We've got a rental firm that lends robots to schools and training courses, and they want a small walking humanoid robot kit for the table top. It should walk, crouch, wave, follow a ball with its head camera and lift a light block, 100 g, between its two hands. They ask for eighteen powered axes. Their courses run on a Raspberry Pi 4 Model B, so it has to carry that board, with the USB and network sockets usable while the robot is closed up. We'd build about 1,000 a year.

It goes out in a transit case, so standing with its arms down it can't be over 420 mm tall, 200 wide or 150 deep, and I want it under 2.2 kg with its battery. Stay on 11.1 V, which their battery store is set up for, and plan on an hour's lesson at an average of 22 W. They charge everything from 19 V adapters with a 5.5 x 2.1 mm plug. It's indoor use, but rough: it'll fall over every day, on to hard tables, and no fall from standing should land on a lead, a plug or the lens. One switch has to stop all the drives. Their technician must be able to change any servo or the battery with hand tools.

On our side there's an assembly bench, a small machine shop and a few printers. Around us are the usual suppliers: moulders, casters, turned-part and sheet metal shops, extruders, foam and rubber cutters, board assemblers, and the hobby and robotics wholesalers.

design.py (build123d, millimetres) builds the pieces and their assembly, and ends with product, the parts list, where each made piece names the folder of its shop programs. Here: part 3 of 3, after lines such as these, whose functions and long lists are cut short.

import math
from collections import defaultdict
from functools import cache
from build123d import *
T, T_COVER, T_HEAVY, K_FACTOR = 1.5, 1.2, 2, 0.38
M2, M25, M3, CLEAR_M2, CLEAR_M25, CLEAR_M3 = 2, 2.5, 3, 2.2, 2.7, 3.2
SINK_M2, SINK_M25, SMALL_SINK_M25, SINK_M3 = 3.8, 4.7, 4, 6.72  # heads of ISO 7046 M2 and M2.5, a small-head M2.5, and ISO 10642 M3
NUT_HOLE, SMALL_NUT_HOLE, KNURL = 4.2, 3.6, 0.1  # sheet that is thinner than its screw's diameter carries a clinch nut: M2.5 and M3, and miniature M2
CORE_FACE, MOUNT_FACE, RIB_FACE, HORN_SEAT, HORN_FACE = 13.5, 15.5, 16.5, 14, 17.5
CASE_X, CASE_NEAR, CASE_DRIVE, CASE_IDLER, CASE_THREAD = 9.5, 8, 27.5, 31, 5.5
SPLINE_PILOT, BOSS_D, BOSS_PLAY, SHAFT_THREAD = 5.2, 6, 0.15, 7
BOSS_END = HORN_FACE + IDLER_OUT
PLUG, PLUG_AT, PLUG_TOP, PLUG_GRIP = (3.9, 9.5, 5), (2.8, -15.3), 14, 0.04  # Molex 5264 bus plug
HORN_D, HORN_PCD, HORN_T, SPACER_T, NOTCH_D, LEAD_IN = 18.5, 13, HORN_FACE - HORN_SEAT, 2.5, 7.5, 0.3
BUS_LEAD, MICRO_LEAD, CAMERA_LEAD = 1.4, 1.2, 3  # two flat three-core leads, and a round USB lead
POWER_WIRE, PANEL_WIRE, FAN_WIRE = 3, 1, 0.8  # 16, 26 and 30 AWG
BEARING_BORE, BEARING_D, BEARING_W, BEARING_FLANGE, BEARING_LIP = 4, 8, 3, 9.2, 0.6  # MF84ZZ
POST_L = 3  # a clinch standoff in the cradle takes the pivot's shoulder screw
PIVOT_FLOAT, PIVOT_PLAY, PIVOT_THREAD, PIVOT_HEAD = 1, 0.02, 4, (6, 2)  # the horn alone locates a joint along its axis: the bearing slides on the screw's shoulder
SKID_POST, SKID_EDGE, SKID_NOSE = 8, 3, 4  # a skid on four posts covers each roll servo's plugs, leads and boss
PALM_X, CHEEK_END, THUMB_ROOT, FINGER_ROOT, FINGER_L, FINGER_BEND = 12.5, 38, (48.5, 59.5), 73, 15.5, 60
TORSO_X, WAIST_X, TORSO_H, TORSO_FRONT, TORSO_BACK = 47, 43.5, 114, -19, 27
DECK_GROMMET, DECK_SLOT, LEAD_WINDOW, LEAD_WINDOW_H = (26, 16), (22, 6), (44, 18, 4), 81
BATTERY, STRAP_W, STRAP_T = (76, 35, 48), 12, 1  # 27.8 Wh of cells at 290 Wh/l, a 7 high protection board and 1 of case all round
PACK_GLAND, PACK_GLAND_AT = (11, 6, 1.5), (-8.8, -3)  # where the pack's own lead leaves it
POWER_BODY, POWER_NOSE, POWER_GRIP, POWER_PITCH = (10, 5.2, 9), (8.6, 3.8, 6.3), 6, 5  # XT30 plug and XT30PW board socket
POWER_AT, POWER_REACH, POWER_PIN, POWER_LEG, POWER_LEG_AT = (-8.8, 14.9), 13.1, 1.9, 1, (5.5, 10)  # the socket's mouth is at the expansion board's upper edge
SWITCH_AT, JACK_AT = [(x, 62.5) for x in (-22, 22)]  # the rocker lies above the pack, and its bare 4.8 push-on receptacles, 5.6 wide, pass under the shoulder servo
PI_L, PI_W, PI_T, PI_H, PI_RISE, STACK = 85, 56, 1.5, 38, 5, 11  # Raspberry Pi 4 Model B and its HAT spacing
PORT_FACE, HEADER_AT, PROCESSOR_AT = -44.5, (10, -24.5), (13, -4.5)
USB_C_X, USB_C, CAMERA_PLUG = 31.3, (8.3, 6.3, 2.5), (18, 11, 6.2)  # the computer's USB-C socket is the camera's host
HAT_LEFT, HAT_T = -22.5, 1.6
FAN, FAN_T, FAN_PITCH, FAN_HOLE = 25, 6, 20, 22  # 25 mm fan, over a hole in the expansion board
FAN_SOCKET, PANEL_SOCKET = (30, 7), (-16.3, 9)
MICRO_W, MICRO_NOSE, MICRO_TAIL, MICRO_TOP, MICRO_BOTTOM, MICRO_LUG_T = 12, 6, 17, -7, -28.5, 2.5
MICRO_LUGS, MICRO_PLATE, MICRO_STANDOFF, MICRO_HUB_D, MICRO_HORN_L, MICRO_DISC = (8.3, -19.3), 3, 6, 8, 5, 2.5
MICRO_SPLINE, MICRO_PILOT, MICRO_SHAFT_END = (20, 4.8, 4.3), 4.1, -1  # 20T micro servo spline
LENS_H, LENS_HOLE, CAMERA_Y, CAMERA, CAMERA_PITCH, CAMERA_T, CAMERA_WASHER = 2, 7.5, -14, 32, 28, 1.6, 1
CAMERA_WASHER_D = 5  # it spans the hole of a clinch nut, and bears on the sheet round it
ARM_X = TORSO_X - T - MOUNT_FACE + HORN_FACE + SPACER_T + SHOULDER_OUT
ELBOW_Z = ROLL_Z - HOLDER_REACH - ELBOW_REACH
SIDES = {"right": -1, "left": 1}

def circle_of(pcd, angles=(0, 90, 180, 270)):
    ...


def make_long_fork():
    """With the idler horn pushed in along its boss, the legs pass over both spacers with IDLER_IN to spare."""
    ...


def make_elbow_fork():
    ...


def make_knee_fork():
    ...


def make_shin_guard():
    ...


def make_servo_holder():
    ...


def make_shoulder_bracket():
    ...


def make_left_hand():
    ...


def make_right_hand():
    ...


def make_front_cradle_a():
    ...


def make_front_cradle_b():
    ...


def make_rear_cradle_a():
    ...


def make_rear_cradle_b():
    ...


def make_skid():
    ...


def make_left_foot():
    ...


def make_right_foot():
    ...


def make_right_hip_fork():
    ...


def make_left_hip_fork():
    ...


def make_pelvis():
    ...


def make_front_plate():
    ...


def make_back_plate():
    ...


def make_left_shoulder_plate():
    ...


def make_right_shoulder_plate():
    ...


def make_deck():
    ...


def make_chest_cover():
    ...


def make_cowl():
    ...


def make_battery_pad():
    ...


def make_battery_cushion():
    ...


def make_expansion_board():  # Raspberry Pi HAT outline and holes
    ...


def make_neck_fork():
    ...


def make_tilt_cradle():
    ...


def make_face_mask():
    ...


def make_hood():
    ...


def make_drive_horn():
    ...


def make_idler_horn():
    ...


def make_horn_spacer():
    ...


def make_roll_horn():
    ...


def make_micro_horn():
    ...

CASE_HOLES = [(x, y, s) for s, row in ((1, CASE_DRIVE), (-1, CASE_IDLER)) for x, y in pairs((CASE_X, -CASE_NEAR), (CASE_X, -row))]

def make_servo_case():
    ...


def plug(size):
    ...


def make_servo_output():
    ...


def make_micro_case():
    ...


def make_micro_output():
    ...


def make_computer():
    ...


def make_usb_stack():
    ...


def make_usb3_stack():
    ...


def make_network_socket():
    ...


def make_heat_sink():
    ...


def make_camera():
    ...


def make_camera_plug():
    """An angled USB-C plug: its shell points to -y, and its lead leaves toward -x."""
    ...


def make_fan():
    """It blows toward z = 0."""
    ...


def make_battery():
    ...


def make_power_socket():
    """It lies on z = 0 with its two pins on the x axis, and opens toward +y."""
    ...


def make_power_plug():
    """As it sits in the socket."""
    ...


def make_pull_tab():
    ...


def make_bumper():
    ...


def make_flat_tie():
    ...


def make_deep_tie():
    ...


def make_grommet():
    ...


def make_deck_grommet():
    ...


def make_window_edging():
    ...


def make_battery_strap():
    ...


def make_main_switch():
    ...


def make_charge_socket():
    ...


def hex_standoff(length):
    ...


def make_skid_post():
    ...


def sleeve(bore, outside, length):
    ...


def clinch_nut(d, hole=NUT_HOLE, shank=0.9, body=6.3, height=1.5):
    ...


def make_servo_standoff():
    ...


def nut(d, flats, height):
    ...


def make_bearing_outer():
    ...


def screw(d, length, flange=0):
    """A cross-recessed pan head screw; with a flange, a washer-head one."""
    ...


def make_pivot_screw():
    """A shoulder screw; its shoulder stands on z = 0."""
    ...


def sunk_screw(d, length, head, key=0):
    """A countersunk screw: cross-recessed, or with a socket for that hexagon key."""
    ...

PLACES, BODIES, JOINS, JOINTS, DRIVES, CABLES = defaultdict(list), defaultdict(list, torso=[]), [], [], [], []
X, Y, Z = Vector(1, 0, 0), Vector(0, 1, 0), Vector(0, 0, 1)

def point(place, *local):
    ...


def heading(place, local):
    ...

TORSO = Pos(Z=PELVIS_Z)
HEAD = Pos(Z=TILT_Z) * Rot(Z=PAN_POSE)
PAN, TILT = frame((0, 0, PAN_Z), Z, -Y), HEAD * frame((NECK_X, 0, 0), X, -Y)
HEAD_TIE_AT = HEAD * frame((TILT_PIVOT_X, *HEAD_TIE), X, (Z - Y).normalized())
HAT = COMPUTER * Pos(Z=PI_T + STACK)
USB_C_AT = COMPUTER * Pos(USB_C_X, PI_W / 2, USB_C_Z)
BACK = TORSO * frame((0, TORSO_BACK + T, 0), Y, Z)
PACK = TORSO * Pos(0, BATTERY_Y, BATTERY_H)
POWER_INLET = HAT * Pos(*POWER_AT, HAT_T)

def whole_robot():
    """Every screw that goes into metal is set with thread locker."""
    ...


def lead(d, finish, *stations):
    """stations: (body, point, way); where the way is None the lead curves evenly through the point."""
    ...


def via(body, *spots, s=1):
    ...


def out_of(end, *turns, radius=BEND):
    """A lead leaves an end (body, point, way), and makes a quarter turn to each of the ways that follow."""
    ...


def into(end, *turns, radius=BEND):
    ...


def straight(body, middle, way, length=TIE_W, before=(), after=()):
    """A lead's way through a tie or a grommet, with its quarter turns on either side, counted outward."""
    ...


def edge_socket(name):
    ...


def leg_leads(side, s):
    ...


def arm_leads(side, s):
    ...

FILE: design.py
def torso_leads():
    on = lambda *spots: via("torso", *spots)
    in_head = lambda *spots: via("head", *[point(HEAD, *p) for p in spots])
    tail = lambda body, place: (body, point(place, 0, -MICRO_TAIL, MICRO_BOTTOM + 2.5), heading(place, -Y))
    through_deck = lambda x: straight("torso", point(TORSO, x, DECK_GROMMET[1], TORSO_H - T / 2), -Z, T + 2)
    lead(MICRO_LEAD, "brown rubber", *out_of(tail("torso", PAN), -Z, -Y), *on((0.5, -6, 300.5), (4, -24, 300.5), (8.5, -36.5, 293)), *into(edge_socket("pan")))
    lead(MICRO_LEAD, "brown rubber", *out_of(tail("head", TILT), -Z), *in_head((-2, 25, -14), (13.5, 39.5, -9)),
         *via("neck", (21.5, 52, 347), (19.5, 37, 337.5), (20.5, 19.5, 337.5)), *through_deck(20),
         *on((16.5, 15, 316.5), (11, 10, 308.5), (7.5, -4, 302.5), (9.5, -23, 297.5), (15.5, -37, 291.5)), *into(edge_socket("tilt")))

    # The camera's lead is tied in the head, and stands behind the neck in a loop that is long enough for every pan and tilt
    lead(CAMERA_LEAD, "black rubber", ("head", point(HEAD, 0, CAMERA_Y - CAMERA_WASHER + 4.2, LENS_H + 10), heading(HEAD, Y)), *in_head((-2.5, -2.5, 11.5), (-10.5, 5.5, 8)),
         *straight("head", point(HEAD_TIE_AT, 0, 0, T + CAMERA_LEAD / 2), heading(HEAD_TIE_AT, -Y)), *in_head((-11.5, 22.5, -5.5), (-9, 43.5, -1)),
         *via("neck", (-10, 57.5, 355), (-18.5, 52, 342.5), (-24, 31.5, 343), (-25, 20.5, 339)), *through_deck(-DECK_GROMMET[0]),
         *on((-21.5, 15.5, 315.5), (-13, 12.5, 307), (-5, 2, 299.5), (1, -12, 294.5), (8, -22, 291.5)), ("torso", point(USB_C_AT, 6 - CAMERA_PLUG[0], CAMERA_PLUG[1] - 1.5, 0), X))

    for x, colour in ((-POWER_PITCH / 2, "red"), (POWER_PITCH / 2, "black")):
        gland = "torso", point(PACK, PACK_GLAND_AT[0] + x, PACK_GLAND_AT[1], BATTERY[2] + PACK_GLAND[2]), Z
        pole = "torso", point(POWER_INLET, x, POWER_REACH + POWER_GRIP, POWER_BODY[1] / 2), Z
        lead(POWER_WIRE, colour + " rubber", gland, ("torso", point(TORSO, POWER_AT[0] + x, TORSO_FRONT, LEAD_WINDOW_H), -Y), *into(pole, Y, radius=3 * POWER_WIRE))

    # The wires to the switch and the charge socket are long enough to draw the back plate off and unplug them
    blade = lambda x: ("torso", point(BACK, -SWITCH_AT[0] - x, SWITCH_AT[1], -17.1), -Y)
    lug = lambda x: ("torso", point(BACK, -JACK_AT[0] - x, JACK_AT[1], -13), -Y)
    for pin, colour, route, end in ((-3, "yellow", [(-19, -43, 278.5), (-18.5, -34, 289), (-17, -19, 290), (-18, -13.5, 280), (-24, -11.5, 273), (-30, -3, 274.5)], blade(-3.5)),
                                    (-1, "yellow", [(-17.5, -43, 278), (-17, -34, 289), (-15.5, -19, 290), (-15, -13.5, 280), (-19, -9.5, 273), (-22, -1, 274.5)], blade(3.5)),
                                    (1, "black", [(-16, -43.5, 278), (-14, -34, 288), (-2, -21, 291.5), (6, -14, 282), (15, -12, 273), (22, -1, 274)], lug(-1.25)),
                                    (3, "red", [(-15, -42.5, 278), (-14, -35.5, 285.5), (-0.5, -21.5, 290.5), (9, -12.5, 281.5), (18, -13, 272), (26, -2, 274)], lug(1.25))):
        start = "torso", point(HAT, PANEL_SOCKET[0] + pin, PANEL_SOCKET[1], HAT_T + 8), -Y
        lead(PANEL_WIRE, colour + " rubber", *out_of(start, Z, radius=3 * PANEL_WIRE), *on(*route), *into(end))
    for k, colour in ((-1, "black"), (1, "red")):  # pin 1 of the fan's socket, toward +x, carries the 5 V
        frame_side = "torso", point(HAT, PROCESSOR_AT[0] + FAN / 2, PROCESSOR_AT[1] + k * 0.6, HAT_T + 1.5), X
        lead(FAN_WIRE, colour + " rubber", *out_of(frame_side, -Y, radius=FAN_SOCKET[0] - PROCESSOR_AT[0] - FAN / 2 + k * 0.6),
             *into(("torso", point(HAT, FAN_SOCKET[0] + k * 0.6, FAN_SOCKET[1], HAT_T + 5.5), -Y), -Z))


def sway(lifted, planted):
    """Both legs lean until the weight is over the planted foot."""
    return {f"{lifted} hip roll": 8, f"{lifted} ankle roll": -8, f"{planted} hip roll": -8, f"{planted} ankle roll": 8, "left shoulder roll": 15, "right shoulder roll": 15}


def stride(lifted, planted):
    """One leg swings up and the opposite arm forward."""
    return {**sway(lifted, planted), f"{lifted} hip pitch": 55, f"{lifted} knee": 90, f"{lifted} ankle pitch": 35,
            f"{planted} shoulder pitch": 45, f"{lifted} shoulder pitch": -35, "head pan": 30 * SIDES[lifted]}


def pace(lifted, planted):
    return (sway(lifted, planted), 0.35), (stride(lifted, planted), 0.55), (sway(lifted, planted), 0.55)


def copies(name, shape):
    return [place * shape for place in PLACES[name]]


def made(name, material="aluminium 5052-H32", finish="#3c3d41 anodised aluminium"):
    return {"folder": name.lower().replace(" ", "_"), "material": material, "finish": finish}


def thread(male, d, start, end):
    return {"male": male, "d": d, "pitch": {M2: 0.4, M25: 0.45, M3: 0.5}[d], "from": list(start), "to": list(end)}


def horn_threads(d, top, bottom):
    return [thread(False, d, (round(x, 4), round(y, 4), top), (round(x, 4), round(y, 4), bottom)) for x, y in circle_of(HORN_PCD)]


def bought(name, material, finish, grams, *threads):
    return {"bought": name, "material": material, "finish": finish, "grams": grams, **({"threads": list(threads)} if threads else {})}


if __name__ == "__main__":
    ORDER = whole_robot()
    for side, s in SIDES.items():
        leg_leads(side, s)
        arm_leads(side, s)
    torso_leads()
    assembly = Compound(children=[
        *copies("Pelvis", make_pelvis()),  # Pelvis
        *copies("Front plate", make_front_plate()),  # Front plate
        *copies("Back plate", make_back_plate()),  # Back plate
        *copies("Left shoulder plate", make_left_shoulder_plate()),  # Left shoulder plate
        *copies("Right shoulder plate", make_right_shoulder_plate()),  # Right shoulder plate
        *copies("Deck", make_deck()),  # Deck
        *copies("Chest cover", make_chest_cover()),  # Chest cover
        *copies("Cowl", make_cowl()),  # Cowl
        *copies("Neck fork", make_neck_fork()),  # Neck fork
        *copies("Tilt cradle", make_tilt_cradle()),  # Tilt cradle
        *copies("Face mask", make_face_mask()),  # Face mask
        *copies("Hood", make_hood()),  # Hood
        *copies("Shoulder bracket", make_shoulder_bracket()),  # Shoulder bracket
        *copies("Servo holder", make_servo_holder()),  # Servo holder
        *copies("Elbow fork", make_elbow_fork()),  # Elbow fork
        *copies("Left hand", make_left_hand()),  # Left hand
        *copies("Right hand", make_right_hand()),  # Right hand
        *copies("Left hip fork", make_left_hip_fork()),  # Left hip fork
        *copies("Right hip fork", make_right_hip_fork()),  # Right hip fork
        *copies("Front cradle A", make_front_cradle_a()),  # Front cradle A
        *copies("Front cradle B", make_front_cradle_b()),  # Front cradle B
        *copies("Rear cradle A", make_rear_cradle_a()),  # Rear cradle A
        *copies("Rear cradle B", make_rear_cradle_b()),  # Rear cradle B
        *copies("Skid", make_skid()),  # Skid
        *copies("Long fork", make_long_fork()),  # Long fork
        *copies("Knee fork", make_knee_fork()),  # Knee fork
        *copies("Shin guard", make_shin_guard()),  # Shin guard
        *copies("Left foot", make_left_foot()),  # Left foot

        *copies("Right foot", make_right_foot()),  # Right foot
        *copies("Drive horn", make_drive_horn()),  # Drive horn
        *copies("Idler horn", make_idler_horn()),  # Idler horn
        *copies("Roll horn", make_roll_horn()),  # Roll horn
        *copies("Micro horn", make_micro_horn()),  # Micro horn
        *copies("Horn spacer", make_horn_spacer()),  # Horn spacer
        *copies("Shoulder spacer", make_horn_spacer()),  # Shoulder spacer
        *copies("Expansion board", make_expansion_board()),  # Expansion board
        *copies("Battery pad", make_battery_pad()),  # Battery pad
        *copies("Battery cushion", make_battery_cushion()),  # Battery cushion
        *copies("Servo case", make_servo_case()),  # Servo case
        *copies("Servo output", make_servo_output()),  # Servo output
        *copies("Bus plug", plug(PLUG)),  # Bus plug
        *copies("Power socket", make_power_socket()),  # Power socket
        *copies("Power plug", make_power_plug()),  # Power plug
        *copies("Camera plug", make_camera_plug()),  # Camera plug
        *copies("Flat tie", make_flat_tie()),  # Flat tie
        *copies("Deep tie", make_deep_tie()),  # Deep tie
        *copies("Grommet", make_grommet()),  # Grommet
        *copies("Deck grommet", make_deck_grommet()),  # Deck grommet
        *copies("Window edging", make_window_edging()),  # Window edging
        *copies("Micro servo case", make_micro_case()),  # Micro servo case
        *copies("Micro servo output", make_micro_output()),  # Micro servo output
        *copies("Computer", make_computer()),  # Computer
        *copies("USB stack", make_usb_stack()),  # USB stack
        *copies("USB3 stack", make_usb3_stack()),  # USB3 stack
        *copies("Network socket", make_network_socket()),  # Network socket
        *copies("Heat sink", make_heat_sink()),  # Heat sink
        *copies("Fan", make_fan()),  # Fan
        *copies("Camera", make_camera()),  # Camera
        *copies("Battery", make_battery()),  # Battery
        *copies("Battery strap", make_battery_strap()),  # Battery strap
        *copies("Pull tab", make_pull_tab()),  # Pull tab
        *copies("Bumper", make_bumper()),  # Bumper
        *copies("Main switch", make_main_switch()),  # Main switch
        *copies("Charge socket", make_charge_socket()),  # Charge socket
        *copies("Socket nut", nut(8, 13, 4)),  # Socket nut
        *copies("Nut M2.5", nut(M25, 5, 2)),  # Nut M2.5
        *copies("Bearing outer ring", make_bearing_outer()),  # Bearing outer ring
        *copies("Bearing inner ring", sleeve(BEARING_BORE, 5, BEARING_W)),  # Bearing inner ring
        *copies("Pivot standoff", sleeve(M3, NUT_HOLE, POST_L)),  # Pivot standoff
        *copies("Servo standoff", make_servo_standoff()),  # Servo standoff
        *copies("Camera washer", sleeve(CLEAR_M2, CAMERA_WASHER_D, CAMERA_WASHER)),  # Camera washer
        *copies("Clinch nut M2", clinch_nut(M2, SMALL_NUT_HOLE + KNURL, 0.8, 4.1, 1.65)),  # Clinch nut M2
        *copies("Clinch nut M2.5", clinch_nut(M25)),  # Clinch nut M2.5
        *copies("Clinch nut M3", clinch_nut(M3)),  # Clinch nut M3
        *copies("Board standoff", hex_standoff(PI_RISE - T)),  # Board standoff
        *copies("Stack standoff", hex_standoff(STACK)),  # Stack standoff
        *copies("Skid post", make_skid_post()),  # Skid post
        *copies("Pivot screw", make_pivot_screw()),  # Pivot screw
        *copies("Centre screw", screw(M3, 6, 7)),  # Centre screw
        *copies("Micro centre screw", screw(M2, 4, 5.5)),  # Micro centre screw
        *copies("Screw M2x4", screw(M2, 4)),  # Screw M2x4
        *copies("Screw M2x5", screw(M2, 5)),  # Screw M2x5
        *copies("Screw M2x6", screw(M2, 6)),  # Screw M2x6
        *copies("Screw M2.5x4", screw(M25, 4)),  # Screw M2.5x4
        *copies("Screw M2.5x5", screw(M25, 5)),  # Screw M2.5x5
        *copies("Screw M2.5x8", screw(M25, 8)),  # Screw M2.5x8
        *copies("Screw M2.5x10", screw(M25, 10)),  # Screw M2.5x10
        *copies("Sunk screw M2x4", sunk_screw(M2, 4, SINK_M2)),  # Sunk screw M2x4
        *copies("Sunk screw M2x5", sunk_screw(M2, 5, SINK_M2)),  # Sunk screw M2x5
        *copies("Sunk screw M2.5x12", sunk_screw(M25, 12, SINK_M25)),  # Sunk screw M2.5x12
        *copies("Sunk screw M3x8", sunk_screw(M3, 8, SINK_M3, 2)),  # Sunk screw M3x8
        *copies("Spacer screw", sunk_screw(M25, 5, SMALL_SINK_M25)),  # Spacer screw
    ])

    SHEET_PIECES = ["Pelvis", "Front plate", "Back plate", "Left shoulder plate", "Right shoulder plate", "Deck", "Chest cover", "Cowl", "Neck fork", "Tilt cradle",
                    "Face mask", "Hood", "Shoulder bracket", "Servo holder", "Elbow fork", "Left hand", "Right hand", "Left hip fork", "Right hip fork",
                    "Front cradle A", "Front cradle B", "Rear cradle A", "Rear cradle B", "Skid", "Long fork", "Knee fork", "Shin guard", "Left foot", "Right foot"]
    BUS_SERVO = "serial bus servo, dual shaft, 9 to 12.6 V, 1.7 N m, 50 rpm, travel 270 deg, metal gears 300:1, two ball bearings, potentiometer, stall cut-off"
    MICRO_SERVO = "micro servo 5 V, 0.15 N m, 83 rpm, travel 270 deg, metal gears, potentiometer"
    PI = "Raspberry Pi 4 Model B computer 5 V 6 W with memory card"
    BEARING = "flanged ball bearing MF84ZZ 4x8x3"
    STEEL, BRIGHT = "steel", "zinc steel"
    STANDING = {joint["name"]: 0 for joint in JOINTS}

    product = {
        "name": "Small servo humanoid robot kit",
        "yearly": 1000,
        "pieces": {
            **{name: made(name) for name in SHEET_PIECES},
            "Roll horn": made("Roll horn", "aluminium 6061-T6", "aluminium"),
            "Horn spacer": made("Horn spacer", "aluminium 6061-T6"),
            "Shoulder spacer": made("Horn spacer", "aluminium 6061-T6", "aluminium"),
            "Expansion board": made("Expansion board", "FR4", "black plastic"),  # the finish is black solder mask
            **{name: made(name, "foam", "black foam") for name in ("Battery pad", "Battery cushion")},
            "Servo case": bought(BUS_SERVO, "PA6-GF30", "#414246 plastic", 52, thread(False, M3, (0, 0, -BOSS_END), (0, 0, SHAFT_THREAD - BOSS_END)),
                                 *[thread(False, M2, (x, y, s * MOUNT_FACE), (x, y, s * (MOUNT_FACE - CASE_THREAD))) for x, y, s in CASE_HOLES]),
            "Servo output": bought(BUS_SERVO, STEEL, "steel", 5, thread(False, M3, (0, 0, HORN_FACE - 0.1), (0, 0, HORN_FACE - 0.1 - SHAFT_THREAD))),
            "Drive horn": bought("round 25T horn, 18.5 across, four M2.5 on a 13 circle", "aluminium", "aluminium", 2.1, *horn_threads(M25, HORN_T, 0)),
            "Idler horn": bought("round idler horn for a 6 boss, 18.5 across, four M2.5 on a 13 circle", "aluminium", "aluminium", 2.1, *horn_threads(M25, HORN_T, 0)),
            "Micro horn": bought("round 20T horn, 18.5 across, four M2 on a 13 circle", "aluminium", "aluminium", 1.9, *horn_threads(M2, MICRO_HORN_L, MICRO_HORN_L - MICRO_DISC)),
            "Bus plug": bought("Molex 5264 three-pin plug 3 A, crimped on its lead", "PA6", "black plastic", 0.3),
            "Power socket": bought("XT30PW-M keyed two-pin board socket 15 A, 30 A peak", "PA6", "#e0b020 plastic", 1.4),
            "Power plug": bought("XT30U-F keyed two-pin plug 15 A, 30 A peak, with shrouded contacts, soldered on the pack's own lead", "PA6", "#e0b020 plastic", 1),
            "Camera plug": bought("angled USB-C plug, moulded on the camera's lead", "PVC", "black plastic", 2),
            "Flat tie": bought("nylon cable tie 2.5 x 100", "PA6", "black plastic", 0.1),
            "Deep tie": bought("nylon cable tie 2.5 x 60", "PA6", "black plastic", 0.1),
            "Grommet": bought("slit rubber grommet for an 8 hole, bore 4, which grips the flat leads", "rubber", "black rubber", 0.3),
            "Deck grommet": bought("oval slit rubber grommet for a 22 x 6 slot", "rubber", "black rubber", 0.6),
            "Window edging": bought("rubber edging strip for 1.5 sheet, cut to length", "rubber", "black rubber", 0.9),
            "Micro servo case": bought(MICRO_SERVO, "PA6-GF30", "black plastic", 13),
            "Micro servo output": bought(MICRO_SERVO, "brass", "brass", 1, thread(False, M2, (0, 0, MICRO_SHAFT_END), (0, 0, MICRO_SHAFT_END - 5))),
            "Computer": bought(PI, "FR4", "#1d6b3a plastic", 32),
            "USB stack": bought(PI, STEEL, "chrome", 5),
            "USB3 stack": bought(PI, STEEL, "chrome", 5),
            "Network socket": bought(PI, STEEL, "chrome", 4),
            "Heat sink": bought("self-adhesive heat sink 14 x 14 x 5", "aluminium", "aluminium", 1.5),
            "Fan": bought("axial fan 25 x 25 x 6, 5 V 0.4 W", "PBT-GF30", "black plastic", 4),
            "Camera": bought("USB camera module 32 x 32, 640 x 480, M7 lens, 8 high, 5 V 0.6 W", "FR4", "#55565a plastic", 6),
            "Battery": bought("lithium polymer battery pack 11.1 V 2500 mAh 20C in a hard case, with protection and balancing board, thermistor and 16 AWG lead", "plastic", "#24468c plastic", 210),
            "Battery strap": bought("hook-and-loop strap 12 x 250", "fabric", "black fabric", 2),
            "Pull tab": bought("self-adhesive battery pull ribbon 10 x 40", "fabric", "black fabric", 0.1),
            "Bumper": {"bought": "FOOT 10x3"},
            "Main switch": {"bought": "SWITCH rocker"},
            "Charge socket": {"bought": "JACK 5.5x2.1"},
            "Socket nut": {"bought": "ISO4035 M8x1"},
            "Nut M2.5": {"bought": "ISO4032 M2.5"},
            "Bearing outer ring": bought(BEARING, STEEL, "chrome", 0.45),
            "Bearing inner ring": bought(BEARING, STEEL, "chrome", 0.2),
            "Pivot standoff": {"bought": "STANDOFF M3x3"},
            "Servo standoff": bought("miniature self-clinching standoff M2 x 6 for a 3.6 hole, knurled", STEEL, BRIGHT, 0.4, thread(False, M2, (0, 0, 0), (0, 0, MICRO_STANDOFF))),
            "Camera washer": bought("nylon spacer washer 2.2 x 5 x 1", "PA6", "white plastic", 0.02),
            "Clinch nut M2": bought("miniature self-clinching nut M2 for a 3.6 hole, knurled", "stainless steel 303", "steel", 0.2, thread(False, M2, (0, 0, 1.65), (0, 0, -0.8))),
            "Clinch nut M2.5": {"bought": "CLINCH M2.5"},
            "Clinch nut M3": {"bought": "CLINCH M3"},
            **{name: bought(f"hexagon standoff M2.5 x {length:g}, tapped through", "aluminium", "aluminium", round(0.035 * length, 2), thread(False, M25, (0, 0, length), (0, 0, 0)))
               for name, length in (("Board standoff", PI_RISE - T), ("Stack standoff", STACK))},
            "Skid post": bought("hexagon standoff M2 x 8, male and female", "aluminium", "#3c3d41 anodised aluminium", 0.3,
                                thread(True, M2, (0, 0, 0), (0, 0, -4)), thread(False, M2, (0, 0, SKID_POST), (0, 0, SKID_POST - 5))),
            "Pivot screw": bought("low-head shoulder screw M3, ground shoulder 4 x 5", "stainless steel 303", "steel", 1.1, thread(True, M3, (0, 0, 0), (0, 0, -PIVOT_THREAD))),
            "Centre screw": bought("washer-head horn screw M3x6, head 7", STEEL, BRIGHT, 0.7, thread(True, M3, (0, 0, 0), (0, 0, -6))),
            "Micro centre screw": bought("washer-head screw M2x4", STEEL, BRIGHT, 0.3, thread(True, M2, (0, 0, 0), (0, 0, -4))),
            **{name: {"bought": "ISO7045 " + name.split()[1]} for name in PLACES if name.startswith("Screw")},
            **{f"Sunk screw M2x{n}": bought(f"countersunk screw ISO 7046 M2x{n}", STEEL, BRIGHT, 0.03 * n, thread(True, M2, (0, 0, -0.9), (0, 0, -n))) for n in (4, 5)},
            "Sunk screw M2.5x12": bought("countersunk screw ISO 7046 M2.5x12", STEEL, BRIGHT, 0.45, thread(True, M25, (0, 0, -1.1), (0, 0, -12))),
            "Sunk screw M3x8": {"bought": "ISO10642 M3x8"},
            "Spacer screw": bought("small-head countersunk screw M2.5x5, head 4", STEEL, BRIGHT, 0.2, thread(True, M25, (0, 0, -0.75), (0, 0, -5))),
        },
        "bodies": BODIES,
        "joins": JOINS,
        "joints": JOINTS,
        "drives": DRIVES,  # peak is the stall torque, rated a third of it, and speed that without load
        "balances": True,
        "order": ORDER,
        # Rails
        #   11.1 V from the pack's protection board, by its 16 AWG lead and XT30 plug to J1, through a 20 A short-circuit fuse and two MOSFETs
        #     the rocker, which stops all drives, carries only the MOSFETs' gate current
        #     by estimate a body servo takes 0.93 A at 0.88 N m, and 1.8 A at stall, where it cuts itself off after 2 s; a crouch on one leg takes 1.4 A in its branch
        #     six branches of two or three servos, each behind an electronic fuse that opens after 0.36 s over 2.7 A (2.94 at most), for plugs that bear 3 A without a break
        #     all sixteen stalled draw the rail down, and with the converters take 26 A for that 0.36 s: of the XT30's peak of 30 and the pack's 50
        #   5.1 V, 3 A, from the first step-down converter: the computer through its header, and the camera by its USB lead
        #   5.1 V, 3 A, from the second: both head servos, 0.9 A each at stall, and the fan, which draws through the chest's vent and the pelvis and blows on the processor
        #   3.3 V, 0.6 A, from the board's regulator: bus buffers, inertial sensor, battery monitor and buzzer
        #   19 V, 1 A, from an adapter at the charge socket: through a fuse and a blocking diode to the board's charger, which gives the pack 1 A up to 12.55 V and ends after 4.5 h at the latest
        #     any adapter from 16 to 32 V charges alike; a lower or a reversed one does nothing
        # Each servo holds its own motor, driver and potentiometer; there are no brakes
        #   J3, J6: hip roll, hip pitch
        #   J4, J5: knee, ankle pitch, ankle roll
        #   J7, J8: shoulder pitch, shoulder roll, elbow
        #   J9: head pan; J10: head tilt; J11: rocker and charge socket; J12: fan
        "cables": CABLES,
        "tools": [{"on": f"{side.title()} hand-1", "at": [s * ARM_X, 0, ELBOW_Z - FINGER_ROOT - 9], "payload_kg": 0.05} for side, s in SIDES.items()],
        "show": [{"move": {**STANDING, **pose}, "seconds": seconds} for pose, seconds in (
            *pace("left", "right"), *pace("right", "left"),
            ({"left shoulder pitch": 75, "right shoulder pitch": 75, "left shoulder roll": 10, "right shoulder roll": 10, "head tilt": 30}, 0.7),
            ({"left shoulder pitch": 75, "right shoulder pitch": 75, "left elbow": -55, "right elbow": -55, "head tilt": 30}, 0.5),
            ({"left shoulder roll": 130, "left elbow": 45, "right shoulder roll": 15, "head tilt": -20, "head pan": 45}, 0.9),
            ({"left shoulder roll": 130, "left elbow": -25, "right shoulder roll": 15, "head tilt": -20, "head pan": 45}, 0.5), ({}, 0.9))],
        # 0.88 N m is a passing crouch on one leg: over the servos' continuous rating, and just over half of their stall torque
        "spec": {"size": [176, None, 388], "grams": 2000, "volts": 11.1, "watts": 22, "run_hours": 1,
                 "loads": [{"joint": f"{side} {joint}", "newton_metres": 0.88} for side in SIDES for joint in ("hip roll", "hip pitch", "knee", "ankle pitch", "ankle roll")]},
    }
